Visited a maker of small electric motors who wants a compact AC servo motor for builders of packaging and pick-and-place machines. It goes on horizontal axes, so no brake is needed. Volume is 50,000 a year. It sells in the middle of the market, so cost matters, but not ahead of a dependable rating.

**Rating.** 200 W from a 220 V three-phase servo drive: 0.64 N m at 3,000 rpm all day, 1.92 N m peak, and short runs at 5,000 rpm. Air reaches 40 °C, and the motor bolts to an aluminium plate about 250 mm square and 6 mm thick.

**Shaft load.** Belt pulleys pull 196 N sideways, 25 mm in front of the mounting face, with up to 68 N along the shaft either way. Bearings should last 20,000 h at rated speed.

**What it must fit.**
- 60 mm square flange, four 5.5 mm holes on a 70 mm circle, pilot 50 h7 and 3 mm high. The M5 cap screws go in from the motor's side with a straight key.
- Shaft 14 h6, 30 mm long, 5 mm keyway, M4 thread in the end.
- Drive input: absolute position within one turn, 17 bits, serial over RS-485, from 5 V.
- Flying leads with latching plugs of 4.14 mm pitch, four-way for power and earth, six-way for position.

**Room.** At most 120 mm behind the mounting face. Both leads leave on one side, where the body may reach 50 mm from the shaft's axis; on the other three sides, 35 mm. At most 1.4 kg.

**Surroundings.** Coolant splash: IP65 for the body, not for the shaft's passage or the plugs. Fitters will pull on the leads.

**The maker's limits.** He won't buy new winding machines; his lay wire from inside the bore. His final line can't repair electronics, so whatever reads the position must arrive there tested.

# The design

**What the ratings come to**

0.64 N m at 3,000 rpm (314 rad/s) is 201 W. The harder demands are heat and the belt. The belt's 196 N acts 25 mm in front of the flange. With bearing centres 13 and 73 mm behind it, the front bearing carries 196 × 98/60 = 320 N and the rear one 196 × 38/60 = 124 N.

**Direct drive with ten poles**

A smaller motor behind a 2:1 reduction would have to run at 6,000 rpm continuously and 10,000 at the top, and would put backlash between position reading and load. I drive the shaft directly.

Twelve teeth with one coil each keep the end turns short. With eight poles the winding factor is 0.866; with ten it is 0.933, about 8% more torque per ampere. Ten poles also cog in steps of 6° instead of 15°, so two rows of magnets staggered by 3° largely cancel it.

The stack is 28 mm long, of 56 sheets of 0.5 mm electrical steel, with a 31 mm bore. The rotor measures 30 mm over its glass tape, which leaves a 0.5 mm gap. Twenty NdFeB magnets, about 2.5 mm thick in the middle and 1 mm at the edges, are glued to a laminated core. At 5,000 rpm each 1.53 g magnet pulls outward with about 6 N, which is little for glue and tape: 0.06 MPa on a bond that bears several.

**Winding through a 2.1 mm mouth**

Twelve separate teeth could be wound outside the stator and packed tighter. They would win back the 0.7 mm that each coil gives up for the needle's lane, over 6.65 mm of depth: 4.7 mm² on top of 18.2, about a quarter more copper. But they need winders the maker won't buy, so the sheets are one piece, punched in a progressive die and wound from the bore.

Each coil has 85 turns of 0.375 mm wire, and four coils in series make a phase. I estimate 0.45 N m/A. That gives 0.70 N m at 1.55 A, of which 0.64 should reach the shaft, and 2.1 N m at the 4.75 A peak, before saturation. At 4.4 ohms a phase the copper loses 3 × 1.55² × 4.4 = 32 W cold, about 43 W at 108 °C. Back-EMF at 5,000 rpm is 0.45 × 524/√3 = 136 V between lines, well under 220 V.

The winder ties the 24 coil ends to square pins in the rear insulator. A ring-shaped circuit board over them makes the star, which saves hand wiring. Aramid liners and glass-polyester wedges shut the slots.

**A housing that clears the mounting screws**

A die-cast housing 64.5 mm long would need about 1.5° of draft, or 1.7 mm a side, in a wall that has only 2.5 mm over the stator. An aluminium extrusion has none. Its four corners are notched, so a straight key reaches the M5 screws. The notches' inner corners have a 5 mm radius, which clears an 8.5 mm head by nearly 0.7 mm and leaves 2.5 mm of wall. A 6 mm radius would clear it by less than 0.3 mm, and a screw can sit 0.25 mm off the middle of its hole.

The stator is shrunk in with 0.09 mm of interference. At 90 °C the aluminium has outgrown the steel by 55 × 11e-6 × 70 = 0.04 mm, so about half remains. A 2 mm dowel keys the stack as well.

Front shield, rear shield and encoder cover are A380 die castings, turned where they fit. At 50,000 a year the dies are spread thin, and casting gives the pockets and ribs with little machining.

**Belt pull, thrust and heat growth**

The front bearing is fixed, a 6202. Preload and thrust together reach 80 + 68 = 148 N, so its equivalent load is 0.56 × 320 + 1.8 × 148 = 446 N. With a catalogue rating of about 7.65 kN, (7,650/446)³ = 5,046 million turns, or 28,000 h at 3,000 rpm. A lighter 15 × 32 × 9 bearing, rated about 5.6 kN, gives only 11,000 h. A stamped ring and three M2.5 screws clamp the outer ring on its shoulder.

The 6000 at the rear floats, because housing and shaft grow differently. At 0.56 × 124 + 1.8 × 80 = 213 N and a rating of about 4.55 kN it lasts 54,000 h. Two nested wave washers push it forward with 80 N, so a 68 N push doesn't shift the rotor. An O-ring in its seat stops creep.

The C45 shaft is most stressed in the relief groove beside the front bearing: 124 N × 55.5 mm = 6.9 N m on 14.5 mm, or 23 MPa. Even three times that for the notch, 69 MPa, is low for this steel, which bears about 250 MPa in rotating bending.

**Seventeen bits in one turn**

A magnet on the shaft's end with one chip is cheaper, but it must split a single period into 131,072 steps. A glass disc with 256 lines asks for 512 steps a line. Two further tracks, of 255 and 240 lines, make the reading absolute.

The lines lie at 11.5 mm radius, 0.28 mm apart. An eccentricity of 0.005 mm is still about nine steps, so each motor's remaining error is measured once and stored. The disc is centred on the turning shaft before its glue cures. A shim, picked for each motor, sets the 0.4 mm between disc and sensor.

Emitter, sensor and both boards sit on one horseshoe-shaped PPS carrier. It is soldered and tested on the bench, then slides over the disc from the side. Two unevenly placed pegs locate it, and two screws hold it. A faulty head is exchanged, not repaired, and the correction is then measured again.

**Leads that get pulled in a wet place**

Both leads leave at the top. The power outlet is a moulded PBT cover on a gasket, with a rubber bush round the jacket. Three ribs above and three below sink 0.6 mm into the 7.5 mm jacket. The earth core has more slack than the phases, so it goes taut last, and a serrated washer bites through the anodising under its lug.

The encoder lead leaves on a 35° ramp, forward over the power outlet. A flared ferrule crimped on its jacket takes push and pull. Three O-rings of 1.5 mm cord seal the spigots in 1.2 mm of depth, a fifth squeezed. A lip seal guards the front bearing.

Plug contacts are rated 9 A against 4.75 A peak.

**Order of assembly and service**

1. The wound stator drops into the warmed housing from the rear.
2. The power lead is soldered through the open rear end, and its outlet closed.
3. Both bearings are pressed on the finished rotor by their inner rings. The rotor goes into the front shield, the ring is screwed down, and the unit enters the stator.
4. Rear shield, shim, hub, disc and reading head follow.
5. The encoder lead is plugged in with the cover held off; its cores have a 70 mm loop for this.

The reading head comes off again after four cover screws, one plug and two head screws.

**Check against the brief**

- 200 W, 0.64 and 1.92 N m: calculated, to be tested. I estimate 108 °C in the winding, whose wire is rated 180 °C, and 94 °C at the encoder, whose sensor is rated 125 °C. The encoder's small board socket is a type usually listed only to 85 °C, so at full load in 40 °C air the rating is missed there until a hotter type is fitted. Socket and plug must both become a pair listed to at least 105 °C; that the new plug still passes through the lead's outlet is to be checked.
- 5,000 rpm: the back-EMF leaves room; to be tested.
- 196 N and 68 N: met by the bearings. The springs exceed the thrust by only 12 N, so a weak pair or a harder knock lets the rotor shift by the front bearing's clearance. Each washer must be ordered with more than 34 N at its working height; to be tested.
- 20,000 h: met for fatigue, with 28,000 h; grease life is to be tested.
- Flange, shaft and plugs: met, with 5.5 mm holes on 70 mm, pilot 49.99 × 3 mm, shaft 13.995 × 30 mm, keyway 5 mm, thread M4, four and six ways at 4.14 mm. The shaft widens toward the seal only behind the flange face, within the 2 mm before the seal; widening in front of the face would take 1.5 mm from the 30.
- Key access: met on nominal sizes. A screw that sits 0.25 mm off the middle of its hole still clears the notch by 0.4 mm. The extrusion's tolerance, usually tenths, comes off that and is to be tested.
- 17 bits, absolute, RS-485 from 5 V: missed until the circuit that splits the lines and sends the data is worked out. The disc's tracks allow it; accuracy rests on the stored correction and is to be tested. The circuit must be laid out on the encoder board in parts that stand 105 °C, since the 94 °C is an estimate; whether they fit there has to be worked out.
- Length: met, 105.5 mm of 120. Reach from the axis: met, 43.5 mm of 50 on the lead side and 30 mm of 35 elsewhere, leads not counted.
- Mass: met, under 1.2 kg of 1.4.
- IP65 and lead pull: to be tested.
- Existing winders: the wire is laid from the bore, at the price of about a fifth of the possible copper. Whether their needle passes 1.7 mm between the liner's lips and under 1.4 mm between coils isn't shown; the maker must give its size before the sheet's die is cut.
- Tested reading head: the carrier lets it be tested whole on the bench, but not before the position circuit is in. Picking shims and centring discs still takes station time on every motor.
- Cost: not costed; parts and station time at 50,000 a year must be priced before release.

The model that follows doesn't have two of these things yet: the position circuit, and the hotter socket and plug. Both hold up its release, the circuit longest.

design.py (build123d, millimetres) builds the pieces and their assembly, and ends with product, the parts list, where each made piece names the folder of its shop programs. Its other words: bodies: what moves as one, the first standing still; joins: how the copies of a body hold; joints: a tree, each at 0 in the pose drawn; cables: drawn only; order: each copy with the way it comes from, and how far; show: about six seconds of the product at work; stands: false if it is held, hung or bolted down; mounted: what a wall, door or bench holds; in_place: wound, tied or threaded where it sits; yearly: how many are made in a year; spec: the ratings, loads, sizes and flows of such a product; drives: what moves each axis; tools: tool points with their payload. Part 1 of 3:

FILE: design.py
"""AC servo motor, 60 mm flange, 200 W, 0.64 N m at 3000 rpm, with a serial optical encoder and no brake.

The shaft lies along y and points to -y; the flange's face is y = 0. Round pieces are built with their z along the
shaft toward the rear and their y up.
"""
import math

from build123d import *


# ---- Frame
FRAME = 60
AXIS_Z = FRAME / 2
NOTCH_AT = 19.8  # the corners are notched from here out, so that a key reaches the mounting bolts
NOTCH_R = 5
LOBE_R = 1.5
SCREW_PCD = 62
SCREW_ANGLE = 33  # the shields' screws, as a pinwheel
COVER_ANGLE = 90 - SCREW_ANGLE  # the encoder cover's screws take the other lobes
M3, M3_CLEAR, M2_5, M2_5_CLEAR = 3, 3.4, 2.5, 2.7
BODY_SCREW_L = 12
LEAD_IN = 0.5
EDGE = 0.3  # broken edges
STOCK = 0.5  # left on the die castings for the lathe
DRAFT = 1.5
CAST_R = 0.5  # inside corners of the die castings
SPIGOT_L = 4
SPIGOT_PLAY = 0.03
ORING_CORD = 1.5
ORING_GROOVE_W, ORING_GROOVE_DEPTH = 2, 1.2

# ---- Front shield: the usual 60 mm servo flange, PCD 70, pilot 50 h7
FLANGE_T = 7.5
EAR_T = 6.5
FLANGE_R = 5
BOLT_PCD, BOLT_D = 70, 5.5
PILOT_D, PILOT_H = 49.99, 3
RECESS_D, RECESS_FLOOR = 28, 1
LIP_D, LIP_T = 18.5, 1
POCKET_W, POCKET_DEPTH = 6.6, 3.5
SEAL_D, SEAL_W = 24, 5
SEAL_Y = RECESS_FLOOR + LIP_T
FRONT_BEARING = (15, 35, 11, 21.4)  # 6202: bore, outside, width, inner ring
FRONT_BEARING_Y = SEAL_Y + SEAL_W + 0.5
FRONT_RELIEF_D = 30  # the shoulder touches the outer ring only
FRONT_BEARING_END = FRONT_BEARING_Y + FRONT_BEARING[2]
RETAINER_D, RETAINER_ID, RETAINER_T = 47, 31, 1.2  # clamps the outer ring on its shoulder, and passes over the rotor
RETAINER_PCD, RETAINER_SCREWS, RETAINER_ANGLE, RETAINER_SCREW_L, RETAINER_TAP = 41, 3, 90, 6, 5.5
RETAINER_NIP = 0.15  # the ring stands so far out of its seat, which is more than its width may be short
RETAINER_LUG_D, RETAINER_RIB_W = 5.2, 3.6
FRONT_BOSS_D, FRONT_BOSS_END = 41, FRONT_BEARING_END - RETAINER_NIP
FRONT_RING_D, FRONT_WEB = 48.2, 2  # inside of the spigot, and floor of the cored ring
FRONT_TURNED_R = FRONT_RING_D / 2 - EDGE  # the spigot is faced down to here, clear of the lugs

# ---- Housing
HOUSING_END = 72
HOUSING_L = HOUSING_END - FLANGE_T
FRONT_BORE, STATOR_BORE = 54, 55  # the step between them stops the stator
HOUSING_TAP = 10
WINDOW_W, WINDOW_L, WINDOW_Y, WINDOW_R = 13.5, 6.5, 64.7, 2.5  # the phases' way in
GUARD_WALL, GUARD_RIM, GUARD_DEPTH, GUARD_PLAY = 0.9, 0.8, 2.5, 0.3  # lines the window

# ---- Stator: 12 teeth
TEETH = 12
TOOTH_TURN = 180 / TEETH  # a slot lies at the top
SHEET_T, SHEETS = 0.5, 56
STACK_L = SHEETS * SHEET_T
STACK_Y = 28.5
STACK_END = STACK_Y + STACK_L
STATOR_D, STATOR_ID = STATOR_BORE + 0.09, 31  # shrunk in at 150 C; half of the interference is left at 90 C
PIN_D, PIN_L, PIN_TIP, PIN_Y = 2, 4, 26.8, 47.5  # a dowel in the housing keys the stack
PIN_ANGLE = 90 - TOOTH_TURN  # behind a tooth
KEY_NOTCH_W, KEY_NOTCH_FLOOR = PIN_D + 0.2, PIN_TIP - 0.5
TOOTH_W = 3.8
SLOT_FLOOR, SHOE_ROOT, SHOE_TIP, SHOE_W = 24.2, 17, 16, 6.4  # along a tooth from the axis; width over the shoe
SLOT_R = 0.5
# From wire to iron it is 2.7 at least, over the liner's ends and round its lips under the wedge; 220 V asks 2.5
LINER_T, LINER_OVER, LINER_LIP = 0.2, 2.5, 0.5  # beyond each end of the stack, and down the slot's mouth
WEDGE_EDGE = 0.25
FRONT_INSULATOR_D, REAR_INSULATOR_D, INSULATOR_H = 53, 54.4, 5
BRIDGE_H, BRIDGE_R, GUIDE_AT = LINER_OVER, 0.5, 15.6  # the bridges carry the end turns as high as the liners stand
COIL_FROM, COIL_TO = SHOE_ROOT + LINER_T / 2 + WEDGE_EDGE, SLOT_FLOOR - LINER_T
COIL_GAP = 0.7  # from each coil to the middle of its slot: the winding needle's lane
END_TURNS = 2.7
COPPER_D, WIRE_D, TURNS = 0.375, 0.425, 85  # bare and enamelled: a fill of 66%, which a needle lays in seven layers
TERMINAL_W, TERMINAL_L, TERMINAL_WRAPS = 0.64, 6.5, 3  # the winder ties each coil end to a square pin
TERMINAL_HOLE, TERMINAL_DEPTH = 0.82, 2.7  # only the pin's corners bite, 0.04 deep, so it can't turn and doesn't split the ring
POST_W, POST_H, POST_ANGLES = 3, 1.5, (30, 150, 210, 270, 330)  # they hold the board over the wraps
PEG_D, PEG_PCD, PEG_HEAD_D, PEG_HEAD_H = 1.4, 51.7, 2.4, 0.8
PEG_ANGLES = (30, 150, 330)  # uneven, so that the board goes on one way only
TAB_L, TAB_PLAY = 2, 0.1  # a tab in the stack's notch clocks the rear insulator
GATE_FLAT = 0.5  # a flat on the rear insulator sinks the gate's vestige under the bore liner
BORE_LINER_L, BORE_LINER_GAP = 11, 8  # paper between terminals and housing, with a gap for the phases

# ---- Connection board
RING_D, RING_ID, BOARD_T = REAR_INSULATOR_D, 28, 1.6
RING_Y = STACK_END + INSULATOR_H + POST_H
PAD_R, PAD_ANGLE, PAD_HOLE = 25.6, 5.5, 1.1  # two terminals beside the middle of each tooth
PHASE_PITCH, PHASE_R, PHASE_HOLE = 4.6, 18.6, 1.2
PEG_HOLE = PEG_D + 0.2

# ---- Rotor: 10 poles in two rows
POLES, STAGGER = 10, 3
CORE_D, CORE_BORE = 24.6, 16
TONGUE_W, TONGUE_H = 2.9, 1  # lies in a keyway of the shaft
RIB_W, RIB_H = 0.8, 0.5
GLUE_GAP = 0.05
MAGNET_T, MAGNET_EDGE, MAGNET_ARC = 2.5, 1, 31.2
MAGNET_L = STACK_L / 2
WRAP_ID, WRAP_D = CORE_D + 2 * MAGNET_T, 30
PLATE_D, PLATE_T = 29, 2
PLATE_HOLES, PLATE_HOLE_D, PLATE_PCD = 10, 2.5, 22.5  # they take the balancing putty

# ---- Rear shield but for its rim
REAR_T = 4.5
REAR_END = HOUSING_END + REAR_T
COVER_BORE = 53
ENCODER_Y = REAR_END + SPIGOT_L
REAR_BEARING = (10, 26, 8, 15.1)  # 6000, floating
REAR_BEARING_Y = 69
REAR_PLAY = 0.01  # H6
CREEP_CORD, CREEP_GROOVE_W, CREEP_GROOVE_DEPTH = 1, 1.4, 0.8  # an O-ring in the seat keeps the outer ring from creeping round
CREEP_Y = REAR_BEARING_Y + REAR_BEARING[2] / 2
WAVE_D, WAVE_ID, WAVE_T, WAVE_H = 25.6, 21.4, 0.3, 1.4
WAVES = 2  # nested, they push with 80 N, so that the allowed 68 N of thrust doesn't shift the rotor
WAVE_Y = REAR_BEARING_Y + REAR_BEARING[2]
REAR_FLOOR = WAVE_Y + WAVE_H + (WAVES - 1) * WAVE_T - HOUSING_END
REAR_BOSS_D, REAR_RING_D, REAR_HOLE_D = 32, 48, 8

# ---- Shaft: 14 h6 x 30, keyway 5 N9 to DIN 6885, centre hole tapped M4
SHAFT_D, SHAFT_OUT = 13.995, 30
KEY_W, KEY_DEPTH, KEY_L = 5, 3, 25
TIP_TAP, TIP_TAP_L, TIP_SINK = 4, 15, 5.8
SEAL_LEAD = 1.5
JOURNAL_D = FRONT_BEARING[0] + 0.01  # m5
TRACK_D, TRACK_END = FRONT_BEARING[0] - 0.05, FRONT_BEARING_Y - 0.8  # the seal's track, 15 h11 to DIN 3760; the bearing slips over it
COLLAR_D, COLLAR_END = 19, STACK_Y - PLATE_T
SEAT_D, SEAT_END = CORE_BORE + 0.03, STACK_END + PLATE_T + 1.5
CORE_KEY_W, CORE_KEY_DEPTH = TONGUE_W + 0.1, TONGUE_H + 0.3
NECK_D = 13
REAR_JOURNAL_D, REAR_JOURNAL_END = REAR_BEARING[0] + 0.01, WAVE_Y + 0.5
STUB_D, SHAFT_END, STUB_TAP_L, STUB_SINK = 5.98, 86.5, 8, 3.8
RELIEF_W, RELIEF_DEPTH = 1, 0.25

# ---- Encoder
HEAD_TURN = 180  # the reading head's emitter and sensor lie over the shaft, and its open side and socket under it
CARRIER_D, CARRIER_WALL, CARRIER_H, CARRIER_DRAFT = 43, 1.8, 12, 0.7
CARRIER_OPEN = 100  # degrees: the head slides over the disc from the side
CARRIER_BOSS_D, CARRIER_SCREW_X, CARRIER_SCREW_L = 6, 18, 18
# Two posts, each with a peg in the shield and one in the board, set the sensor on the tracks; they fit one way only
LOCATOR_D, LOCATOR_HOLE, LOCATOR_H, LOCATOR_POST_D, LOCATOR_R, LOCATOR_ANGLES = 1.96, 2, 1.2, 3.4, 18.8, (160, 300)
BOARD_Y = ENCODER_Y + CARRIER_H
BOARD_HOLE_D = 7
SENSOR_W, SENSOR_H, SENSOR_WINDOW = 5, 1.8, 3.4
DISC_D, DISC_T, DISC_GAP = 28, 1, 0.4  # the chrome faces the sensor
DISC_Y = BOARD_Y - SENSOR_H - DISC_GAP - DISC_T
DISC_PLAY = 0.05  # room to centre the tracks on the turning shaft
TRACK_R = 11.5  # 256 lines 0.28 apart, each read in 512 steps
HUB_Y, HUB_D, HUB_BORE, HUB_SCREW_L = 81.5, 9, 6, 10
HUB_FLANGE_D, HUB_FLANGE_T = 13, 1.2
SHIM_T, SHIM_PLAY = 0.5, 0.05  # DIN 988, picked for each motor in steps of 0.05 to set the disc's gap
HUB_FLOOR, HUB_SEAT, HUB_L = SHAFT_END + SHIM_T - HUB_Y, DISC_Y - HUB_Y, DISC_Y + DISC_T - HUB_Y
CAN_D, CAN_H, LENS_D, LENS_H = 4.7, 3.8, 4.2, 1.2  # TO-46; its lens sends a parallel beam over the sensor's whole window
CAN_FLANGE_D, CAN_FLANGE_T, CAN_TAB, CAN_TAB_ANGLE = 5.4, 0.3, 1, 45  # the flange and the square index tab of a TO-46
CAN_PLAY = 0.25  # round both, in their pocket under the shelf
LED_PITCH, LED_LEAD_D, LED_HOLE = 2.54, 0.45, 0.7
SHELF_Z, SHELF_T, SHELF_W, SHELF_EDGE, COLLAR_WALL, APERTURE_D = 2.2, 1.8, 14, 7.5, 1.3, CAN_D + 0.1
EMITTER_W, EMITTER_L, EMITTER_T, EMITTER_AT = 13, 10, 1, 13.2
EMITTER_PEG_X, EMITTER_PEG_Y = 4.5, 14.5
DOWEL_D, DOWEL_H, DOWEL_HOLE = 1.5, 1.5, 1.6  # the emitter board's pegs
LINK_PITCH, LINK_R, LINK_D, LINK_HOLE, LINK_OVER = 2.54, 16.6, 0.6, 0.8, 0.5
LINK_L = CARRIER_H - SHELF_Z + EMITTER_T + BOARD_T + 2 * LINK_OVER
SOCKET_AT, SOCKET_W, SOCKET_L, SOCKET_H, SOCKET_PITCH = 12, 9.5, 4, 4.2, 1.25  # JST GH, five ways, side entry
INNER_PLUG_W, INNER_PLUG_L, INNER_PLUG_H, SOCKET_DEPTH = 7.5, 5.7, 2.8, 3
BARB_W, BARB_L, BARB_H = 2, 1.6, 0.4

# ---- Encoder cover and its outlet
COVER_L = 18
COVER_END = REAR_END + COVER_L
BODY_L = 105.5  # over the round back
BACK_D, BACK_WALL, BACK_SLOPE = 54.6, 2.5, 15
COVER_SCREW_L = 22
RELIEF_POCKET = 3.6  # room for the heads of the rear shield's screws
CORING_D = 4.4
RAMP_ANGLE, RAMP_L, RAMP_MID = 35, 17.2, 10.5  # from the cover's rim
CLAMP_W, CLAMP_L, CLAMP_T, CLAMP_PITCH, CLAMP_R = 22.5, 12, 2.5, 16.8, 1
M2, M2_CLEAR, CLAMP_SCREW_L, CLAMP_TAP = 2, 2.4, 6, 7
GLAND_NECK, GLAND_PROUD = 8.2, 0.8
GLAND_D, GLAND_DEPTH, OUTLET_D, OUTLET_L = 10, 3.5, 8.4, 19  # the inner plug passes through
GLAND_CONE = 31  # the seat's slope presses the bush onto the lead
RAMP_CORE_X, RAMP_CORE_Z = 7.4, 5.5  # two cores lighten the ramp from behind
PRECAST_D, PRECAST_Z, PRECAST_FLOOR, PRECAST_STOCK = 7, 9, 27.6, 0.3  # the outlet as it is cored
GLAND_GRIP = 0.25  # the seat squeezes the bush so much on the radius
# A ferrule is crimped on the jacket; its flare, wider than outlet and clamp, lies between seat and bush and takes push and pull
FERRULE_T, FERRULE_FLARE_D, FERRULE_END, CRIMP_L, CRIMP_BITE = 0.4, 9.8, 9.5, 3, 0.3

# ---- Power outlet
BOX_W, BOX_L, BOX_H, BOX_WALL = 36.5, 30, 12.7, 2
BOX_Y = HOUSING_END - BOX_L / 2
BOX_SHOULDER, BOX_SIDE_CUT, BOX_REAR_CUT, BOX_R = 6, 3.2, 6, 0.8
BOX_SCREW_X, BOX_SCREW_Y, BOX_POCKET_W, BOX_FLOOR, BOX_SCREW_L = 12.6, 53.8, 6.2, 3, 8
GASKET_T, GASKET_FITTED, GASKET_WEB = 1, 0.8, 3.2
FOOT_D, FOOT_HOLE = 5.6, 6  # two feet stand through the gasket on the housing and set its squeeze
BOX_Z = FRAME + GASKET_FITTED
LEAD_Z = 66.5
BUSH_W, BUSH_FLANGE_W, BUSH_FLANGE_T, BUSH_PROUD, BUSH_SQUEEZE = 9.6, 13, 1.5, 1.2, 0.25
BUSH_COLLAR_D = 11  # outside the wall, so that the lead can't push the bush in
# The cord clamp: the outlet's screws draw three ribs of the cover down on three of the lead guard, and each sinks into the jacket
JAWS, JAW_Y, JAW_PITCH, JAW_T, JAW_W, JAW_BITE, JAW_GAP = 3, 46.6, 2.4, 1.2, 10, 0.6, 1.6
JACKET_END = 54
LUG_X, LUG_Y, LUG_ANGLE, LUG_SCREW_L = 12, 65.6, 34, 5
LUG_D, LUG_HOLE, LUG_T, LUG_NECK, LUG_BARREL_D, LUG_BARREL_L = 5.7, 3.2, 0.75, 4.2, 3.3, 4.8
STAR_D, STAR_ROOT, STAR_T, STAR_TEETH = 6, 4.6, 0.4, 9  # DIN 6798 A M3 bites through the anodising

# ---- Leads and plugs (TE Mini-Universal MATE-N-LOK, 4.14 pitch)
POWER_D, SIGNAL_D, CORE_WIRE_D, THIN_WIRE_D = 7.5, 6.5, 2, 1  # the thin cores are AWG 26, which both plugs' contacts take
SLEEVE_WALL, SLEEVE_PLAY = 0.35, 0.2
PLUG_PITCH, PLUG_RIM, PLUG_BODY_L, PLUG_L, TOWER_W = 4.14, 1.5, 14, 23.7, 3.8
CAVITY_D, CAVITY_NECK_D, CAVITY_NECK = 3, 2.2, (10, 13.5)
LATCH_W, LATCH_T, LATCH_GAP, LATCH_FROM, LATCH_TO = 3.4, 1.5, 1.8, 6, 21
LATCH_RIB_T, LATCH_RIB_L, LATCH_RIB_LEDGE = 0.8, 11.4, 1  # two ribs keep wires from snagging under the latch
GRIP_L, GRIP_H, MOUTH_W = 1, 0.9, 3.4  # a finger lip at the rear; the cavities' square mouths
CONTACT_FROM, CONTACT_TO, CONTACT_D, CONTACT_PIN_D = 4, 22, 2.8, 1.2
MARKER_D, MARKER_L = 3.2, 5
TIE_W, TIE_T, TIE_R, TIE_HEAD = 2.5, 1, 3, (5, 4.4, 3.2)
TIE_CORNERS = [(-1.7, -13.3), (6.6, -5.6), (2.9, 3.9), (-1.2, 8.7), (-2.9, 8)]
POWER_PATH = [(-1.1, 26.9, 66.4), (0, 17.8, 67.1), (4.7, 8.3, 68.7), (12, 2, 70.8), (22.6, -1.3, 74.1), (36.5, 1.1, 78.5), (51.3, 11.5, 80.6),
              (58.3, 25.2, 84.6), (57.3, 37.5, 88.1), (49.5, 48.4, 90.5), (37.7, 53.7, 90.9), (24.9, 52.9, 89.5), (12.5, 45.1, 86.4),
              (4.9, 33.4, 82.8), (1.2, 23.7, 78.7), (-2.1, 16.8, 75.6), (-6.2, 10.5, 74)]
SIGNAL_PATH = [(0.2, 75.7, 75.6), (0.7, 67, 78.9), (1.9, 49.4, 78.7), (3.1, 36.8, 75.6), (5.6, 25.5, 70), (8.7, 15.5, 65.9), (14.4, 3.6, 63.7),
               (21.2, -4.6, 65.1), (31, -10.5, 68.5), (42.3, -12.6, 74.6), (51.1, -9.4, 83), (58, 0.1, 91), (59.2, 12.6, 97.4), (54.5, 23.4, 101.8),
               (47, 30, 103.8), (38, 33.3, 103.7), (26.6, 33.6, 100.6), (16.4, 31.1, 95.4), (7, 26.5, 90.4), (1.2, 22.4, 87.3)]
POWER_SLEEVE, SIGNAL_SLEEVE = 5, 4  # the heat-shrink covers so many of a lead's last points
POWER_PLUG_AT = Location((-26.9, -3.2, 75.2), (98, -73, -119))
SIGNAL_PLUG_AT = Location((-12, 18, 74.5), (157, -59, -62))
TIE_AT = Location((0, 24, 75.5), (120, -5, 0))
CORE_COLOURS = {"U": "#b81c3c plastic", "V": "white plastic", "W": "black plastic", "earth": "green plastic"}
PHASE_CORES, EARTH_CORE = {"U": (2.1, -0.3), "V": (0, -1.5), "W": (-2.1, -0.3)}, (0, 1.5)  # x and z in the jacket's inner end
# The earth core makes a whole turn in the outlet, so that it has 20 of slack where the phases have 5 and is the last to go taut
EARTH_LOOP = [((2.4, 61.5, 68.6), (0, 1, -0.1)), ((-3.4, 67.6, 66.2), (-1, 0, -0.35)), ((-9.4, 61.8, 63.3), (0, -1, -0.2)), ((-3, 55.6, 62.2), (1, 0, 0))]
# The encoder's cores lie in a loop behind its board, 70 long, so that the plug is mated with the cover held off
SERVICE_LOOP = [((0, 96.6, 50.8), (0, 0.6, -0.8), (1.3, 0, 0)), ((5, 99.8, 42), (0.8, 0, -0.7), (0.8, 0, 0.8)),  # middle, heading, step from core to core
                ((16, 99.5, 25), (-0.2, -0.1, -1), (1.1, 1.2, 0)), ((6, 98.2, 7.9), (-1, -0.2, -0.1), (-1.2, 0.9, -0.1))]
# By cavity: where each core leaves the jacket's outer end, and its way to the plug
POWER_TAILS = {
    "U": ((0.5, -1.5), [(-11.3, 4, 72.7), (-19.1, -2, 75.4)]),
    "W": ((-1.9, 1.5), [(-12.3, 5.2, 75.6), (-19.6, 0.2, 77)]),
    "V": ((0.6, 2.4), [(-10.9, 1.5, 75.7), (-17.9, -3, 73.6)]),
    "earth": ((-1.7, -1.3), [(-11.7, 6.7, 72.2), (-19.4, 1.6, 72.5)]),
}
SIGNAL_TAILS = {
    "0 V": ("black plastic", (1.1, -1.7), [(-4.5, 17.1, 81.3)]),
    "data +": ("white plastic", (0, 0.1), [(-5.8, 18.6, 83.2)]),
    "data -": ("#44566c plastic", (0, -1.1), [(-4.1, 18.9, 81.2)]),
    "5 V": ("dark grey plastic", (-1.8, -1), [(-5.6, 20.7, 81.6)]),
    "shield": ("black plastic", (-0.9, -1.8), [(-4.3, 20.4, 80.1)]),
}

STANDING = (Align.CENTER, Align.CENTER, Align.MIN)


def polar(radius, angle):
    return radius * math.cos(math.radians(angle)), radius * math.sin(math.radians(angle))


def turned(point, angle):
    return tuple(Vector(point).rotate(Axis.Z, angle))[:2]


def lean(depth, angle=DRAFT):
    return depth * math.tan(math.radians(angle))


def half_section(points):
    """A closed (radius, z) outline, to be revolved about z."""
    with BuildSketch(Plane.XZ) as section:
        Polygon(*points, align=None)
    return section.sketch


def body_outline():
    """The 60 square with its four notched corners."""
    with BuildSketch() as outline:
        Rectangle(FRAME, FRAME)
        with GridLocations(FRAME + 2 * NOTCH_AT, FRAME + 2 * NOTCH_AT, 2, 2):
            RectangleRounded(FRAME, FRAME, NOTCH_R, mode=Mode.SUBTRACT)
        fillet([v for v in outline.vertices() if max(abs(v.X), abs(v.Y)) > FRAME / 2 - 0.01], LOBE_R)
    return outline.sketch


def screw_pockets(z):
    """Four pockets for M3 cap heads, each open to the nearest side."""
    with BuildSketch(Plane.XY.offset(z)) as pockets:
        x, y = polar(SCREW_PCD / 2, SCREW_ANGLE)
        with PolarLocations(0, 4):
            with Locations((x + POCKET_W / 2, y)):
                SlotCenterToCenter(POCKET_W, POCKET_W)
    return pockets.sketch


def rims(part, *places):
    """The whole circles about the axis that lie nearest each (radius, z)."""
    circles = [e for e in part.edges().filter_by(GeomType.CIRCLE) if e.is_closed]
    return [min(circles, key=lambda e: math.dist((e.radius, e.arc_center.Z), place)) for place in places]


def spigot(d, root, way):
    """(radius, z) from the root of a spigot that enters a bore of d, over its O-ring groove, to its end."""
    r, land = (d - SPIGOT_PLAY) / 2, (SPIGOT_L - ORING_GROOVE_W) / 2
    floor = d / 2 - ORING_GROOVE_DEPTH
    steps = [(r, 0), (r, land), (floor, land), (floor, SPIGOT_L - land), (r, SPIGOT_L - land), (r, SPIGOT_L - EDGE), (r - EDGE, SPIGOT_L)]
    return [(radius, root + way * along) for radius, along in steps]


# ---- Shields, housing and covers

def front_shield_casting():
    """As it leaves the die: stock on all turned faces, and a web across the shaft's hole."""
    nose, end, ring_end = -PILOT_H - STOCK, FRONT_BOSS_END + STOCK, FLANGE_T + SPIGOT_L + STOCK
    pilot, recess, seal = PILOT_D / 2 + STOCK, RECESS_D / 2 - STOCK, SEAL_D / 2 - STOCK
    seat, ring, shoulder = FRONT_BEARING[1] / 2 - STOCK, FRONT_BORE / 2 + STOCK, FRONT_BEARING_Y + STOCK
    with BuildPart() as casting:
        with BuildSketch(Plane.XY.offset(EAR_T).reverse()):
            RectangleRounded(FRAME, FRAME, FLANGE_R)
        extrude(amount=EAR_T + STOCK, taper=DRAFT)
        with Locations((0, 0, EAR_T)):
            add(extrude(body_outline(), FLANGE_T - EAR_T + STOCK, mode=Mode.PRIVATE))
        revolve(half_section([(0, nose), (pilot, nose), (pilot + lean(PILOT_H, 3), -STOCK), (0, -STOCK)]), Axis.Z)
        revolve(half_section([(0, FLANGE_T), (ring + lean(SPIGOT_L + STOCK, 3), FLANGE_T), (ring, ring_end), (0, ring_end)]), Axis.Z)
        revolve(half_section([(0, FRONT_WEB), (FRONT_RING_D / 2 - lean(ring_end - FRONT_WEB, 2), FRONT_WEB), (FRONT_RING_D / 2, ring_end), (0, ring_end)]),
                Axis.Z, mode=Mode.SUBTRACT)
        revolve(half_section([(0, FRONT_WEB), (FRONT_BOSS_D / 2 + lean(end - FRONT_WEB), FRONT_WEB), (FRONT_BOSS_D / 2, end), (seat, end),
                              (seat - lean(end - shoulder, 2), shoulder), (seal, shoulder), (seal - lean(SEAL_W, 3), SEAL_Y + STOCK),
                              (0, SEAL_Y + STOCK)]), Axis.Z)
        fillet(casting.edges().filter_by(GeomType.CIRCLE).filter_by_position(Axis.Z, FRONT_WEB, FRONT_WEB), 0.8)
        revolve(half_section([(0, nose), (recess, nose), (recess - lean(PILOT_H + RECESS_FLOOR, 5), RECESS_FLOOR - STOCK), (0, RECESS_FLOOR - STOCK)]),
                Axis.Z, mode=Mode.SUBTRACT)
        fillet(rims(casting, (pilot, -STOCK), (recess, RECESS_FLOOR - STOCK), (ring, FLANGE_T + STOCK), (seat, shoulder), (seal, SEAL_Y + STOCK)), CAST_R)
        with BuildPart(mode=Mode.PRIVATE) as lug:  # for a screw of the retainer, tied to the spigot by a rib
            with Locations((RETAINER_PCD / 2, 0, FRONT_WEB)):
                Cone(RETAINER_LUG_D / 2 + lean(end - FRONT_WEB), RETAINER_LUG_D / 2, end - FRONT_WEB, align=STANDING)
            with BuildSketch(Plane.XY.offset(FRONT_WEB)):
                with Locations((RETAINER_PCD / 2, 0)):
                    Rectangle((FRONT_BORE - RETAINER_PCD) / 2 - ORING_GROOVE_DEPTH, RETAINER_RIB_W, align=(Align.MIN, Align.CENTER))
            extrude(amount=ring_end - FRONT_WEB - 2 * STOCK, taper=2)
        with PolarLocations(0, RETAINER_SCREWS, RETAINER_ANGLE):
            add(lug.part)
        with BuildPart(mode=Mode.SUBTRACT) as pockets:
            for pocket in screw_pockets(POCKET_DEPTH).faces():
                extrude(-pocket, POCKET_DEPTH + STOCK, taper=-3)
            fillet(pockets.edges().group_by(Axis.Z)[-1], CAST_R)
    return casting.part


def make_front_shield():
    far, seat, nose = FRAME, FRONT_BEARING[1] / 2, -PILOT_H
    with BuildPart() as shield:
        add(front_shield_casting())
        # flange face, pilot and recess
        revolve(half_section([(0, nose - 1), (far, nose - 1), (far, 0), (PILOT_D / 2, 0), (PILOT_D / 2, nose + EDGE), (PILOT_D / 2 - EDGE, nose),
                              (RECESS_D / 2 + LEAD_IN, nose), (RECESS_D / 2, nose + LEAD_IN), (RECESS_D / 2, RECESS_FLOOR), (0, RECESS_FLOOR)]),
                Axis.Z, mode=Mode.SUBTRACT)
        # spigot with its O-ring groove
        revolve(half_section([(far, FLANGE_T), *spigot(FRONT_BORE, FLANGE_T, 1), (FRONT_TURNED_R, FLANGE_T + SPIGOT_L), (FRONT_TURNED_R, FRONT_BOSS_END),
                              (0, FRONT_BOSS_END), (0, FRONT_BOSS_END + 1), (far, FRONT_BOSS_END + 1)]), Axis.Z, mode=Mode.SUBTRACT)
        # seats of seal and bearing
        relief = SEAL_Y + SEAL_W
        revolve(half_section([(0, 0), (LIP_D / 2, 0), (LIP_D / 2, SEAL_Y), (SEAL_D / 2, SEAL_Y), (SEAL_D / 2, relief - EDGE), (SEAL_D / 2 + EDGE, relief),
                              (FRONT_RELIEF_D / 2, relief), (FRONT_RELIEF_D / 2, FRONT_BEARING_Y), (seat, FRONT_BEARING_Y),
                              (seat, FRONT_BOSS_END - LEAD_IN), (seat + LEAD_IN, FRONT_BOSS_END), (0, FRONT_BOSS_END)]), Axis.Z, mode=Mode.SUBTRACT)
        with PolarLocations(BOLT_PCD / 2, 4, 45):
            Hole(BOLT_D / 2)
        with PolarLocations(SCREW_PCD / 2, 4, SCREW_ANGLE):
            Hole(M3_CLEAR / 2)
        with Locations((0, 0, FRONT_BOSS_END)):
            with PolarLocations(RETAINER_PCD / 2, RETAINER_SCREWS, RETAINER_ANGLE):
                Hole(M2_5 / 2, RETAINER_TAP)
    return shield.part


def make_bearing_retainer():
    with BuildPart() as retainer:
        add(tube(RETAINER_D, RETAINER_ID, RETAINER_T))
        with PolarLocations(RETAINER_PCD / 2, RETAINER_SCREWS, RETAINER_ANGLE):
            Hole(M2_5_CLEAR / 2)
    return retainer.part


# x and distance behind the flange of the holes in the housing's top
TOP_HOLES = [(-BOX_SCREW_X, BOX_SCREW_Y), (BOX_SCREW_X, BOX_SCREW_Y), (-LUG_X, LUG_Y)]


def make_housing():
    front, rear, step = FRONT_BORE / 2, STATOR_BORE / 2, STACK_Y - FLANGE_T
    with BuildPart() as housing:
        extrude(body_outline(), HOUSING_L)
        revolve(half_section([(0, 0), (front + LEAD_IN, 0), (front, 2 * LEAD_IN), (front, step), (rear, step), (rear, HOUSING_L - 2 * LEAD_IN),
                              (rear + LEAD_IN, HOUSING_L), (0, HOUSING_L)]), Axis.Z, mode=Mode.SUBTRACT)
        with Locations((0, 0, HOUSING_TAP / 2), (0, 0, HOUSING_L - HOUSING_TAP / 2)):
            with PolarLocations(SCREW_PCD / 2, 4, SCREW_ANGLE):
                Cylinder(M3 / 2, HOUSING_TAP, mode=Mode.SUBTRACT)
        with BuildSketch(Plane.XZ.offset(-FRAME / 2)):
            with Locations((0, WINDOW_Y - FLANGE_T)):
                RectangleRounded(WINDOW_W, WINDOW_L, WINDOW_R)
            with Locations(*[(x, y - FLANGE_T) for x, y in TOP_HOLES]):
                Circle(M3 / 2)
        extrude(amount=FRAME / 4, mode=Mode.SUBTRACT)
        with BuildSketch(Plane((0, 0, PIN_Y - FLANGE_T), z_dir=polar(1, PIN_ANGLE))):
            Circle(PIN_D / 2)
        extrude(amount=FRAME, mode=Mode.SUBTRACT)
    return housing.part


def rear_shield_casting():
    """z = 0 is the face that meets the housing."""
    nose, end = -SPIGOT_L - STOCK, REAR_T + SPIGOT_L + STOCK
    front, rear, seat = STATOR_BORE / 2 + STOCK, COVER_BORE / 2 + STOCK, REAR_BEARING[1] / 2 - STOCK
    floor = REAR_FLOOR - STOCK
    with BuildPart() as casting:
        with Locations((0, 0, -STOCK)):
            add(extrude(body_outline(), REAR_T + 2 * STOCK, taper=DRAFT, mode=Mode.PRIVATE))
        revolve(half_section([(0, nose), (front, nose), (front + lean(SPIGOT_L, 3), -STOCK), (rear + lean(SPIGOT_L, 3), REAR_T + STOCK),
                              (rear, end), (0, end)]), Axis.Z)
        side = lean(REAR_T - nose, 3)
        revolve(half_section([(REAR_BOSS_D / 2, nose), (REAR_RING_D / 2, nose), (REAR_RING_D / 2 - side, REAR_T), (REAR_BOSS_D / 2 + side, REAR_T)]),
                Axis.Z, mode=Mode.SUBTRACT)
        fillet(casting.edges().filter_by(GeomType.CIRCLE).filter_by_position(Axis.Z, REAR_T, REAR_T), 1.5)
        revolve(half_section([(0, nose), (seat, nose), (seat - lean(floor - nose, 2), floor), (0, floor)]), Axis.Z, mode=Mode.SUBTRACT)
        fillet(rims(casting, (front, -STOCK), (rear, REAR_T + STOCK), (seat, floor)), CAST_R)
    return casting.part


LOCATORS = [polar(LOCATOR_R, angle) for angle in LOCATOR_ANGLES]
CREEP_GROOVE = [CREEP_Y - HOUSING_END + side * CREEP_GROOVE_W / 2 for side in (-1, 1)]


def make_rear_shield():
    far, seat, nose, end = FRAME, (REAR_BEARING[1] + REAR_PLAY) / 2, -SPIGOT_L, REAR_T + SPIGOT_L
    groove, (start, stop) = REAR_BEARING[1] / 2 + CREEP_GROOVE_DEPTH, CREEP_GROOVE
    with BuildPart() as shield:
        add(rear_shield_casting())
        revolve(half_section([(far, 0), *spigot(STATOR_BORE, 0, -1), (seat + LEAD_IN, nose), (seat, nose + LEAD_IN), (seat, start), (groove, start),
                              (groove, stop), (seat, stop), (seat, REAR_FLOOR), (0, REAR_FLOOR), (0, nose - 1), (far, nose - 1)]), Axis.Z, mode=Mode.SUBTRACT)
        revolve(half_section([(far, REAR_T), *spigot(COVER_BORE, REAR_T, 1), (0, end), (0, end + 1), (far, end + 1)]), Axis.Z, mode=Mode.SUBTRACT)
        Hole(REAR_HOLE_D / 2)
        with PolarLocations(SCREW_PCD / 2, 4, SCREW_ANGLE):
            Hole(M3_CLEAR / 2)
        with PolarLocations(SCREW_PCD / 2, 4, COVER_ANGLE):
            Hole(M3 / 2)
        with PolarLocations(CARRIER_SCREW_X, 2):
            Hole(M2_5 / 2)
        with Locations(*[turned(at, HEAD_TURN) for at in LOCATORS]):
            Hole(LOCATOR_HOLE / 2)
    return shield.part


def ramp_plane():
    """The seat of the encoder clamp in the cover's coordinates: its z points out along the lead."""
    along, rise = polar(1, RAMP_ANGLE)
    return Plane((0, FRAME / 2 + RAMP_MID * rise, RAMP_MID * along), (1, 0, 0), (0, along, -rise))


COVER_TOP = BODY_L - REAR_END
COVER_WAIST = COVER_L - BACK_WALL
BACK_R = BACK_D / 2 - lean(COVER_TOP - COVER_L, BACK_SLOPE)


def outlet_hole(stock=0):
    """The bush's seat and the way in, about the ramp's z."""
    seat, way = GLAND_D / 2 - stock, OUTLET_D / 2 - stock
    cone = GLAND_DEPTH + lean(seat - way, GLAND_CONE)
    with BuildPart() as hole:
        revolve(half_section([(0, 0), (seat, 0), (seat, stock - GLAND_DEPTH), (way, stock - cone), (way, -OUTLET_L), (0, -OUTLET_L)]), Axis.Z)
    return ramp_plane() * hole.part


def cover_precast():
    """A pin from above, cut to lie inside the slanting outlet, so that the drills leave the seat whole."""
    with BuildPart() as pin:
        with BuildSketch(Plane.XZ.offset(-FRAME / 2 - RAMP_MID)):
            with Locations((0, PRECAST_Z)):
                Circle(PRECAST_D / 2)
        extrude(amount=FRAME / 2 + RAMP_MID - PRECAST_FLOOR, taper=2)
        add(outlet_hole(PRECAST_STOCK), mode=Mode.INTERSECT)
    return pin.part


def cover_room():
    bore, roof = COVER_BORE / 2 - STOCK, COVER_TOP - BACK_WALL
    with BuildPart() as room:
        revolve(half_section([(0, -2 * STOCK), (bore, -2 * STOCK), (bore - lean(COVER_WAIST), COVER_WAIST),
                              (BACK_R - BACK_WALL + lean(BACK_WALL, BACK_SLOPE), roof), (0, roof)]), Axis.Z)
        fillet(room.edges().filter_by(GeomType.CIRCLE).filter_by_position(Axis.Z, COVER_WAIST, roof), 1.5)
    return room.part


def cover_pockets():
    """Over the heads of the rear shield's screws; the lobes behind them are cored out."""
    deep = COVER_WAIST - RELIEF_POCKET
    with BuildPart() as pockets:
        for pocket in screw_pockets(RELIEF_POCKET).faces():
            extrude(-pocket, RELIEF_POCKET + 2 * STOCK, taper=-3)
        fillet(pockets.edges().group_by(Axis.Z)[-1], CAST_R)
        with Locations((0, 0, RELIEF_POCKET)):
            with PolarLocations(SCREW_PCD / 2 - STOCK, 4, SCREW_ANGLE):
                Cone(CORING_D / 2, CORING_D / 2 - lean(deep, 2), deep, align=STANDING)
    return pockets.part


def encoder_cover_casting():
    """z = 0 is the rim."""
    along, rise = polar(RAMP_L, RAMP_ANGLE)
    crest = FRAME / 2 + rise
    with BuildPart() as ramp:
        with BuildSketch(Plane.YZ):
            Polygon((BACK_R, 0), (FRAME / 2, 0), (crest, along), (BACK_R, along + lean(crest - BACK_R, RAMP_ANGLE)), align=None)
        extrude(amount=CLAMP_W, both=True)
        with BuildSketch():
            with Locations((0, FRAME / 2)):
                Rectangle(CLAMP_W + 2 * lean(RAMP_L, 1), FRAME / 2)
        extrude(amount=COVER_TOP, taper=1, mode=Mode.INTERSECT)
    with BuildPart() as casting:
        extrude(body_outline(), COVER_L, taper=1)
        fillet(casting.edges().group_by(Axis.Z)[-1], 0.8)
        extrude(body_outline(), -2 * STOCK)
        revolve(half_section([(0, COVER_L), (BACK_D / 2, COVER_L), (BACK_R, COVER_TOP), (0, COVER_TOP)]), Axis.Z)
        fillet(casting.edges().group_by(Axis.Z)[-1], 3)
        fillet(rims(casting, (BACK_D / 2, COVER_L)), 0.8)
        add(ramp.part)
        add([cover_room(), cover_pockets(), cover_precast()], mode=Mode.SUBTRACT)
        deep = COVER_TOP - RAMP_CORE_Z
        with Locations((0, FRAME / 2, RAMP_CORE_Z)):
            with GridLocations(2 * RAMP_CORE_X, 0, 2, 1):
                Cone(CORING_D / 2 - STOCK, CORING_D / 2 - STOCK + lean(deep, 2), deep, align=STANDING, mode=Mode.SUBTRACT)
    return casting.part


def make_encoder_cover():
    bore, depth = COVER_BORE / 2, SPIGOT_L + STOCK
    with BuildPart() as cover:
        add(encoder_cover_casting())
        revolve(half_section([(0, -2), (FRAME, -2), (FRAME, 0), (bore + LEAD_IN, 0), (bore, 2 * LEAD_IN), (bore, depth), (0, depth)]),
                Axis.Z, mode=Mode.SUBTRACT)
        with PolarLocations(SCREW_PCD / 2, 4, COVER_ANGLE):
            Hole(M3_CLEAR / 2)
        add(outlet_hole(), mode=Mode.SUBTRACT)
        with BuildSketch(ramp_plane()):
            with GridLocations(CLAMP_PITCH, 0, 2, 1):
                Circle(M2 / 2)
        extrude(amount=-CLAMP_TAP, mode=Mode.SUBTRACT)
    return cover.part


def make_encoder_clamp():
    with BuildPart() as clamp:
        with BuildSketch():
            RectangleRounded(CLAMP_W, CLAMP_L, CLAMP_R)
        extrude(amount=CLAMP_T, taper=DRAFT)
        fillet(clamp.edges().group_by(Axis.Z)[-1], 0.5)
        Hole(GLAND_NECK / 2)
        with GridLocations(CLAMP_PITCH, 0, 2, 1):
            Hole(M2_CLEAR / 2)
    return clamp.part


def flare(radius, lift=0):
    """(radius, z) on the cone of the gland's seat, or so far over it."""
    return radius, lift - GLAND_DEPTH - lean(GLAND_D / 2 - radius, GLAND_CONE)


def make_encoder_bush():
    """Drawn free: its seat squeezes its foot onto the lead, and the clamp keeps it down on the ferrule's flare."""
    foot, top = GLAND_D / 2 + GLAND_GRIP, CLAMP_T + GLAND_PROUD
    with BuildPart() as bush:
        revolve(half_section([flare(SIGNAL_D / 2, FERRULE_T), flare(foot, FERRULE_T), (foot, 0), (GLAND_NECK / 2, 0),
                              (GLAND_NECK / 2, top), (SIGNAL_D / 2, top)]), Axis.Z)
        fillet(bush.edges().group_by(Axis.Z)[-1].sort_by(SortBy.RADIUS)[-1], 0.5)
    return bush.part


def make_encoder_ferrule():
    """Drawn crimped, with its waist sunk into the jacket; z = 0 is the clamp's seat."""
    bore, rim = SIGNAL_D / 2, FERRULE_FLARE_D / 2
    waist = [(0, LEAD_IN), (CRIMP_BITE, 2 * LEAD_IN), (CRIMP_BITE, CRIMP_L + 2 * LEAD_IN), (0, CRIMP_L + 3 * LEAD_IN)]
    inside = [(bore - bite, along - FERRULE_END) for bite, along in [(0, 0), *waist]]
    with BuildPart() as ferrule:
        revolve(half_section([*inside, flare(bore, FERRULE_T), flare(rim, FERRULE_T), flare(rim), flare(bore + FERRULE_T),
                              *[(r + FERRULE_T, z) for r, z in reversed(inside)]]), Axis.Z)
    return ferrule.part


OUTLET_SCREWS = [(side * BOX_SCREW_X, BOX_SCREW_Y - BOX_Y) for side in (-1, 1)]


def power_cover_body(wall):
    """The outlet's outside, or with a wall its room. z = 0 is the rim, and +y the rear."""
    x, y, top, shoulder = BOX_W / 2 - wall, BOX_L / 2 - wall, BOX_H - wall, BOX_SHOULDER - wall / 3
    low, high, slope = lean(shoulder, 1), lean(top, 1), (top - shoulder) / (BOX_H - BOX_SHOULDER)
    with BuildPart() as body:
        with BuildSketch(Plane.XZ):
            side = [(x, 0), (x - low, shoulder), (x - low - BOX_SIDE_CUT * slope, top)]
            Polygon(*side, *[(-u, v) for u, v in reversed(side)], align=None)
        extrude(amount=BOX_L, both=True)
        with BuildSketch(Plane.YZ):
            Polygon((-y, 0), (y, 0), (y - low, shoulder), (y - low - BOX_REAR_CUT * slope, top), (high - y, top), align=None)
        extrude(amount=BOX_W, both=True, mode=Mode.INTERSECT)
        fillet(body.edges() - body.edges().group_by(Axis.Z)[0], BOX_R)
        floor = 0 if wall else BOX_FLOOR
        with BuildPart(mode=Mode.SUBTRACT) as pockets:
            with BuildSketch(Plane.XY.offset(floor)):
                with GridLocations(2 * BOX_SCREW_X + BOX_W / 2, 0, 2, 1):
                    with Locations((0, BOX_SCREW_Y - BOX_Y)):
                        SlotCenterToCenter(BOX_W / 2, BOX_POCKET_W + 2 * wall - 2 * lean(BOX_FLOOR - floor, 1))
            extrude(amount=BOX_H, taper=-1)
            if floor:
                fillet(pockets.edges().group_by(Axis.Z)[0], EDGE)
    return body.part


def bush_outline(width):
    """The U of the notch in the outlet's front wall, about the lead."""
    drop = LEAD_Z - BOX_Z
    with BuildSketch() as outline:
        with BuildLine():
            left, right = polar(width / 2, 177), polar(width / 2, 3)
            foot = right[0] + lean(drop + right[1], 3)
            ThreePointArc(right, (0, width / 2), left)
            Polyline(left, (-foot, -drop), (foot, -drop), right)
        make_face()
    return outline.sketch


def cord_jaws(high):
    """One half of the cord clamp: ribs that stand on z = 0, notched for a lead whose middle is so high. y = 0 is the first rib."""
    with BuildPart() as jaws:
        with BuildSketch():
            with Locations(*[(0, k * JAW_PITCH) for k in range(JAWS)]):
                Rectangle(JAW_W, JAW_T)
        extrude(amount=high - JAW_GAP / 2, taper=1)
        with BuildSketch(Plane.XZ):
            with Locations((0, high + JAW_BITE)):
                Circle(POWER_D / 2)
        extrude(amount=JAWS * JAW_PITCH, both=True, mode=Mode.SUBTRACT)
    return jaws.part


def make_power_cover():
    with BuildPart() as cover:
        add(power_cover_body(0))
        add(power_cover_body(BOX_WALL), mode=Mode.SUBTRACT)
        with BuildSketch(Plane.XZ.offset(BOX_L / 2)):
            with Locations((0, LEAD_Z - BOX_Z)):
                add(bush_outline(BUSH_W))
        extrude(amount=-2 * BOX_WALL, mode=Mode.SUBTRACT)
        roof = BOX_H - BOX_WALL
        with Locations(Location((0, JAW_Y - BOX_Y, roof), (0, 180, 0))):
            add(cord_jaws(BOX_Z + roof - LEAD_Z))
        with Locations(*OUTLET_SCREWS):
            Cylinder(FOOT_D / 2, GASKET_FITTED, align=(Align.CENTER, Align.CENTER, Align.MAX))
        with Locations(*[(x, y, -GASKET_FITTED) for x, y in OUTLET_SCREWS]):
            Hole(M3_CLEAR / 2)
    return cover.part


def make_power_bush():
    """z runs out along the lead, from the inner face of the cover's wall."""
    drop, roof = LEAD_Z - BOX_Z, BOX_Z + BOX_H - BOX_WALL - LEAD_Z
    with BuildPart() as bush:
        extrude(bush_outline(BUSH_W + 2 * BUSH_SQUEEZE), BOX_WALL)
        with BuildSketch():
            with Locations((0, (roof - drop) / 2)):
                Rectangle(BUSH_FLANGE_W, roof + drop)
        extrude(amount=-BUSH_FLANGE_T)
        with BuildSketch(Plane.XY.offset(BOX_WALL)):
            Circle(BUSH_COLLAR_D / 2)
        extrude(amount=BUSH_PROUD)
        Hole(POWER_D / 2)
    return bush.part


def make_lead_guard():
    """Keeps the phases off the window's edges, and its tongue carries the cord clamp's lower half; z = 0 lies on the housing."""
    with BuildPart() as guard:
        with BuildSketch():
            Rectangle(JAW_W, WINDOW_Y - JAW_Y + JAW_T / 2, align=(Align.CENTER, Align.MAX))
        extrude(amount=GUARD_WALL)
        with Locations((0, JAW_Y - WINDOW_Y, GUARD_WALL)):
            add(cord_jaws(LEAD_Z - FRAME - GUARD_WALL))
        for grow, high in ((GUARD_RIM, GUARD_WALL), (-GUARD_PLAY / 2, -GUARD_DEPTH)):
            with BuildSketch():
                RectangleRounded(WINDOW_W + 2 * grow, WINDOW_L + 2 * grow, WINDOW_R + grow)
            extrude(amount=high)
        with BuildSketch(Plane.XY.offset(GUARD_WALL)):
            RectangleRounded(WINDOW_W - 2 * GUARD_WALL, WINDOW_L - 2 * GUARD_WALL, WINDOW_R - GUARD_WALL)
        extrude(amount=-GUARD_WALL - GUARD_DEPTH, taper=0.5, mode=Mode.SUBTRACT)
    return guard.part


def gasket_outline():
    with BuildSketch() as outline:
        RectangleRounded(BOX_W, BOX_L, BOX_R)
        with BuildSketch(mode=Mode.SUBTRACT) as opening:
            Rectangle(BOX_W - 2 * GASKET_WEB, BOX_L - 2 * GASKET_WEB)
            with GridLocations(BOX_W, 0, 2, 1):
                with Locations((0, BOX_SCREW_Y - BOX_Y)):
                    Rectangle(BOX_W - 2 * BOX_SCREW_X + M3_CLEAR + 2 * GASKET_WEB, M3_CLEAR + 2 * GASKET_WEB, mode=Mode.SUBTRACT)
            fillet(opening.vertices(), 1)
        with Locations(*OUTLET_SCREWS):
            Circle(FOOT_HOLE / 2, mode=Mode.SUBTRACT)
    return outline.sketch


def make_gasket():
    """Drawn free: the cover squeezes it by a fifth."""
    with BuildPart() as gasket:
        extrude(gasket_outline(), GASKET_T)
    return gasket.part


# ---- Stator

def slot_side(points):
    """Points (along, across) of a tooth, as they lie in the slot beside it, which runs along x."""
    return [turned(p, -TOOTH_TURN) for p in points]


def slot_corners():
    """Round one slot, from inside the bore and back."""
    side = slot_side([(SHOE_TIP, SHOE_W / 2), (SHOE_ROOT, TOOTH_W / 2), (SLOT_FLOOR, TOOTH_W / 2)])
    side = [(STATOR_ID / 2 - 1, side[0][1]), *side]
    return [*side, (SLOT_FLOOR / math.cos(math.radians(TOOTH_TURN)), 0), *[(x, -y) for x, y in reversed(side)]]


def slot_outline():
    with BuildSketch() as slot:
        Polygon(*slot_corners(), align=None)
        fillet(slot.vertices().group_by(Axis.X)[-2], SLOT_R)
    return slot.sketch


def make_stator_lamination():
    slot = slot_outline()
    with BuildPart() as sheet:
        with BuildSketch():
            Circle(STATOR_D / 2)
            Circle(STATOR_ID / 2, mode=Mode.SUBTRACT)
            with PolarLocations(0, TEETH):
                add(slot, mode=Mode.SUBTRACT)
            with PolarLocations(STATOR_D / 2, 1, PIN_ANGLE):
                Rectangle(STATOR_D - 2 * KEY_NOTCH_FLOOR, KEY_NOTCH_W, mode=Mode.SUBTRACT)
        extrude(amount=SHEET_T)
    return sheet.part


def make_slot_liner():
    """One creased sheet over floor, flanks and shoes, whose lips turn down into the slot's mouth."""
    slot, tip = slot_outline(), slot_corners()[1][0]
    room = offset(slot, -LINER_T)
    with BuildPart() as liner:
        with BuildSketch():
            add(slot)
            add(room, mode=Mode.SUBTRACT)
            Rectangle(2 * (tip - LINER_LIP), STATOR_ID, mode=Mode.SUBTRACT)
        extrude(amount=STACK_L / 2 + LINER_OVER, both=True)
    return liner.part


def make_slot_wedge():
    """A dovetail strip that lies on the liner's lips and shuts the slot after winding."""
    root, tip, flank = Vector(SHOE_ROOT, TOOTH_W / 2), Vector(SHOE_TIP, SHOE_W / 2), TOOTH_W / 2 + LINER_T
    lip = tip + (tip - root).normalized().rotate(Axis.Z, -90) * LINER_T
    side = slot_side([lip, (COIL_FROM - WEDGE_EDGE, flank), (COIL_FROM, flank)])
    with BuildPart() as wedge:
        with BuildSketch():
            Polygon(*side, *[(x, -y) for x, y in reversed(side)], align=None)
        extrude(amount=STACK_L / 2 + LINER_OVER, both=True)
    return wedge.part

def end_insulator(d):
    """z = 0 lies on the stack. Its slots are the stack's, so the ends of the liners centre it."""
    shoe = [(GUIDE_AT, SHOE_W / 2 - lean(SHOE_TIP - GUIDE_AT, TOOTH_TURN)), (SHOE_TIP, SHOE_W / 2), (SHOE_ROOT, TOOTH_W / 2)]
    with BuildPart() as insulator:
        with BuildSketch():
            Circle(d / 2)
        extrude(amount=INSULATOR_H, taper=1)
        with BuildSketch():
            RegularPolygon(SLOT_FLOOR, TEETH, major_radius=False)
        extrude(amount=INSULATOR_H, taper=-1, mode=Mode.SUBTRACT)
        with BuildPart(mode=Mode.PRIVATE) as tooth:
            with BuildSketch(Plane.YZ.offset(SHOE_TIP)) as bridge:
                Rectangle(TOOTH_W, BRIDGE_H, align=(Align.CENTER, Align.MIN))
                fillet(bridge.vertices().group_by(Axis.Y)[-1], BRIDGE_R)
            extrude(amount=SLOT_FLOOR - SHOE_TIP + BRIDGE_R)
            with BuildSketch():  # a guide on the shoe keeps the end turns out of the bore
                Polygon(*[(x, -y) for x, y in shoe], *reversed(shoe), align=None)
            extrude(amount=INSULATOR_H, taper=1)
        with PolarLocations(0, TEETH, TOOTH_TURN):
            add(tooth.part)
    return insulator.part


def make_front_insulator():
    with BuildPart() as insulator:
        add(end_insulator(FRONT_INSULATOR_D))
    return insulator.part


COIL_ANGLES = [TOOTH_TURN + 360 * k / TEETH for k in range(TEETH)]
COIL_ENDS = [polar(PAD_R, side * PAD_ANGLE) for side in (-1, 1)]
TERMINALS = [turned(at, angle) for angle in COIL_ANGLES for at in COIL_ENDS]
PEGS = [polar(PEG_PCD / 2, angle) for angle in PEG_ANGLES]


def rear_insulator_moulding(peg_l=BOARD_T + PEG_HEAD_H * (PEG_HEAD_D / PEG_D) ** 2):
    """With its three pegs still straight."""
    inner, outer = SLOT_FLOOR / math.cos(math.radians(TOOTH_TURN)) + lean(INSULATOR_H, 1), REAR_INSULATOR_D / 2 - lean(INSULATOR_H)
    tab = KEY_NOTCH_FLOOR + TAB_PLAY / 2
    with BuildPart() as insulator:
        add(end_insulator(REAR_INSULATOR_D))
        with BuildSketch(Plane.XY.offset(INSULATOR_H)):
            with Locations(*[Rot(0, 0, angle) * Pos(inner, 0) for angle in POST_ANGLES]):
                Rectangle(outer - inner, POST_W, align=(Align.MIN, Align.CENTER))
        extrude(amount=POST_H)
        with BuildSketch():
            with Locations((0, -REAR_INSULATOR_D / 2)):
                Rectangle(REAR_INSULATOR_D, 2 * GATE_FLAT)
        extrude(amount=INSULATOR_H + POST_H, taper=-1, mode=Mode.SUBTRACT)
        with Locations(*[(x, y, INSULATOR_H + POST_H) for x, y in PEGS]):
            Cylinder(PEG_D / 2, peg_l, align=STANDING)
        with Locations(*[(x, y, INSULATOR_H) for x, y in TERMINALS]):
            Hole(TERMINAL_HOLE / 2, TERMINAL_DEPTH)
        with PolarLocations(tab, 1, PIN_ANGLE):
            Box(REAR_INSULATOR_D / 2 - tab - TAB_PLAY / 4, KEY_NOTCH_W - TAB_PLAY, TAB_L, align=(Align.MIN, Align.CENTER, Align.MAX))
        chamfer(insulator.edges().group_by(Axis.Z)[0].sort_by(SortBy.LENGTH)[:2], EDGE)
    return insulator.part


def make_rear_insulator():
    """Its pegs are melted over the connection board."""
    with BuildPart() as insulator:
        add(rear_insulator_moulding(BOARD_T))
        with Locations(*[(x, y, INSULATOR_H + POST_H + BOARD_T) for x, y in PEGS]):
            Cylinder(PEG_HEAD_D / 2, PEG_HEAD_H, align=STANDING)
    return insulator.part


def make_terminal_pin():
    """Pointed, to find its hole in the board."""
    with BuildPart() as pin:
        Box(TERMINAL_W, TERMINAL_W, TERMINAL_L, align=STANDING)
        chamfer(pin.edges().filter_by(Plane.XY), TERMINAL_W / 4)
    return pin.part


def make_coil():
    """Round the tooth on +x, with each end wrapped round its terminal pin; its turns are one body"""
    hole_w, hole_l, ring = TOOTH_W + 2 * LINER_T, STACK_L + 2 * BRIDGE_H, STACK_L / 2 + INSULATOR_H
    with BuildPart() as coil:
        for along in (COIL_FROM, COIL_TO):
            build = lean(along, TOOTH_TURN) - COIL_GAP - hole_w / 2
            with BuildSketch(Plane.YZ.offset(along)):
                RectangleRounded(hole_w + 2 * build, hole_l + 2 * END_TURNS, min(build, END_TURNS))
        loft(ruled=True)
        with BuildSketch(Plane.YZ):
            Rectangle(hole_w, hole_l)
        extrude(amount=SLOT_FLOOR, mode=Mode.SUBTRACT)
        for x, y in COIL_ENDS:
            with BuildSketch(Plane.YZ.offset(COIL_TO - 1)):
                with Locations((y, ring + 0.6 * WIRE_D)):
                    Circle(WIRE_D / 2)
            extrude(amount=x - COIL_TO + 1)
            with Locations((x, y, ring)):
                Cylinder(TERMINAL_HOLE / 2 + WIRE_D, TERMINAL_WRAPS * WIRE_D, align=STANDING)
                Box(TERMINAL_W, TERMINAL_W, TERMINAL_WRAPS * WIRE_D, align=STANDING, mode=Mode.SUBTRACT)
    return coil.part


def make_bore_liner():
    """A paper strip round the rear insulator and the board; z = 0 lies on the stack."""
    with BuildPart() as liner:
        add(tube(RING_D + 2 * LINER_T, RING_D, BORE_LINER_L))
        with Locations((0, RING_D / 2, RING_Y + BOARD_T - STACK_END)):
            Box(BORE_LINER_GAP, BORE_LINER_GAP, BORE_LINER_L, align=STANDING, mode=Mode.SUBTRACT)
    return liner.part


PHASE_PADS = {"U": (-PHASE_PITCH, PHASE_R), "V": (0, PHASE_R), "W": (PHASE_PITCH, PHASE_R)}


def make_connection_board():
    with BuildPart() as board:
        with BuildSketch():
            Circle(RING_D / 2)
            Circle(RING_ID / 2, mode=Mode.SUBTRACT)
            with Locations(*TERMINALS):
                Circle(PAD_HOLE / 2, mode=Mode.SUBTRACT)
            with Locations(*PHASE_PADS.values()):
                Circle(PHASE_HOLE / 2, mode=Mode.SUBTRACT)
            with Locations(*PEGS):
                Circle(PEG_HOLE / 2, mode=Mode.SUBTRACT)
        extrude(amount=BOARD_T)
    return board.part


# ---- Rotor

def shaft_outline(grind=0):
    """(radius, z) from the tip to the rear end; grind is the stock on the radius of the ground seats."""
    tip, journal, seat, rear = SHAFT_D / 2 + grind, JOURNAL_D / 2 + grind, SEAT_D / 2 + grind, REAR_JOURNAL_D / 2 + grind
    track, collar, neck, stub = TRACK_D / 2 + grind, COLLAR_D / 2, NECK_D / 2, STUB_D / 2 + grind
    return [(tip - LEAD_IN - grind, -SHAFT_OUT), (tip, -SHAFT_OUT + LEAD_IN + grind), (tip, 0), (track, SEAL_LEAD), (track, TRACK_END),
            (journal, FRONT_BEARING_Y), (journal, FRONT_BEARING_END), (collar - EDGE, FRONT_BEARING_END), (collar, FRONT_BEARING_END + EDGE),
            (collar, COLLAR_END - EDGE), (collar - EDGE, COLLAR_END), (seat, COLLAR_END),
            (seat, SEAT_END - 1 - 2 * grind), (seat - LEAD_IN - grind, SEAT_END), (neck, SEAT_END), (neck, REAR_BEARING_Y - EDGE),
            (neck - EDGE, REAR_BEARING_Y), (rear, REAR_BEARING_Y), (rear, REAR_JOURNAL_END - EDGE - grind), (rear - EDGE - grind, REAR_JOURNAL_END),
            (stub, REAR_JOURNAL_END), (stub, SHAFT_END - EDGE - grind), (stub - EDGE - grind, SHAFT_END)]


SHAFT_RELIEFS = [(JOURNAL_D, FRONT_BEARING_END - RELIEF_W), (REAR_JOURNAL_D, REAR_BEARING_Y)]  # diameter, start
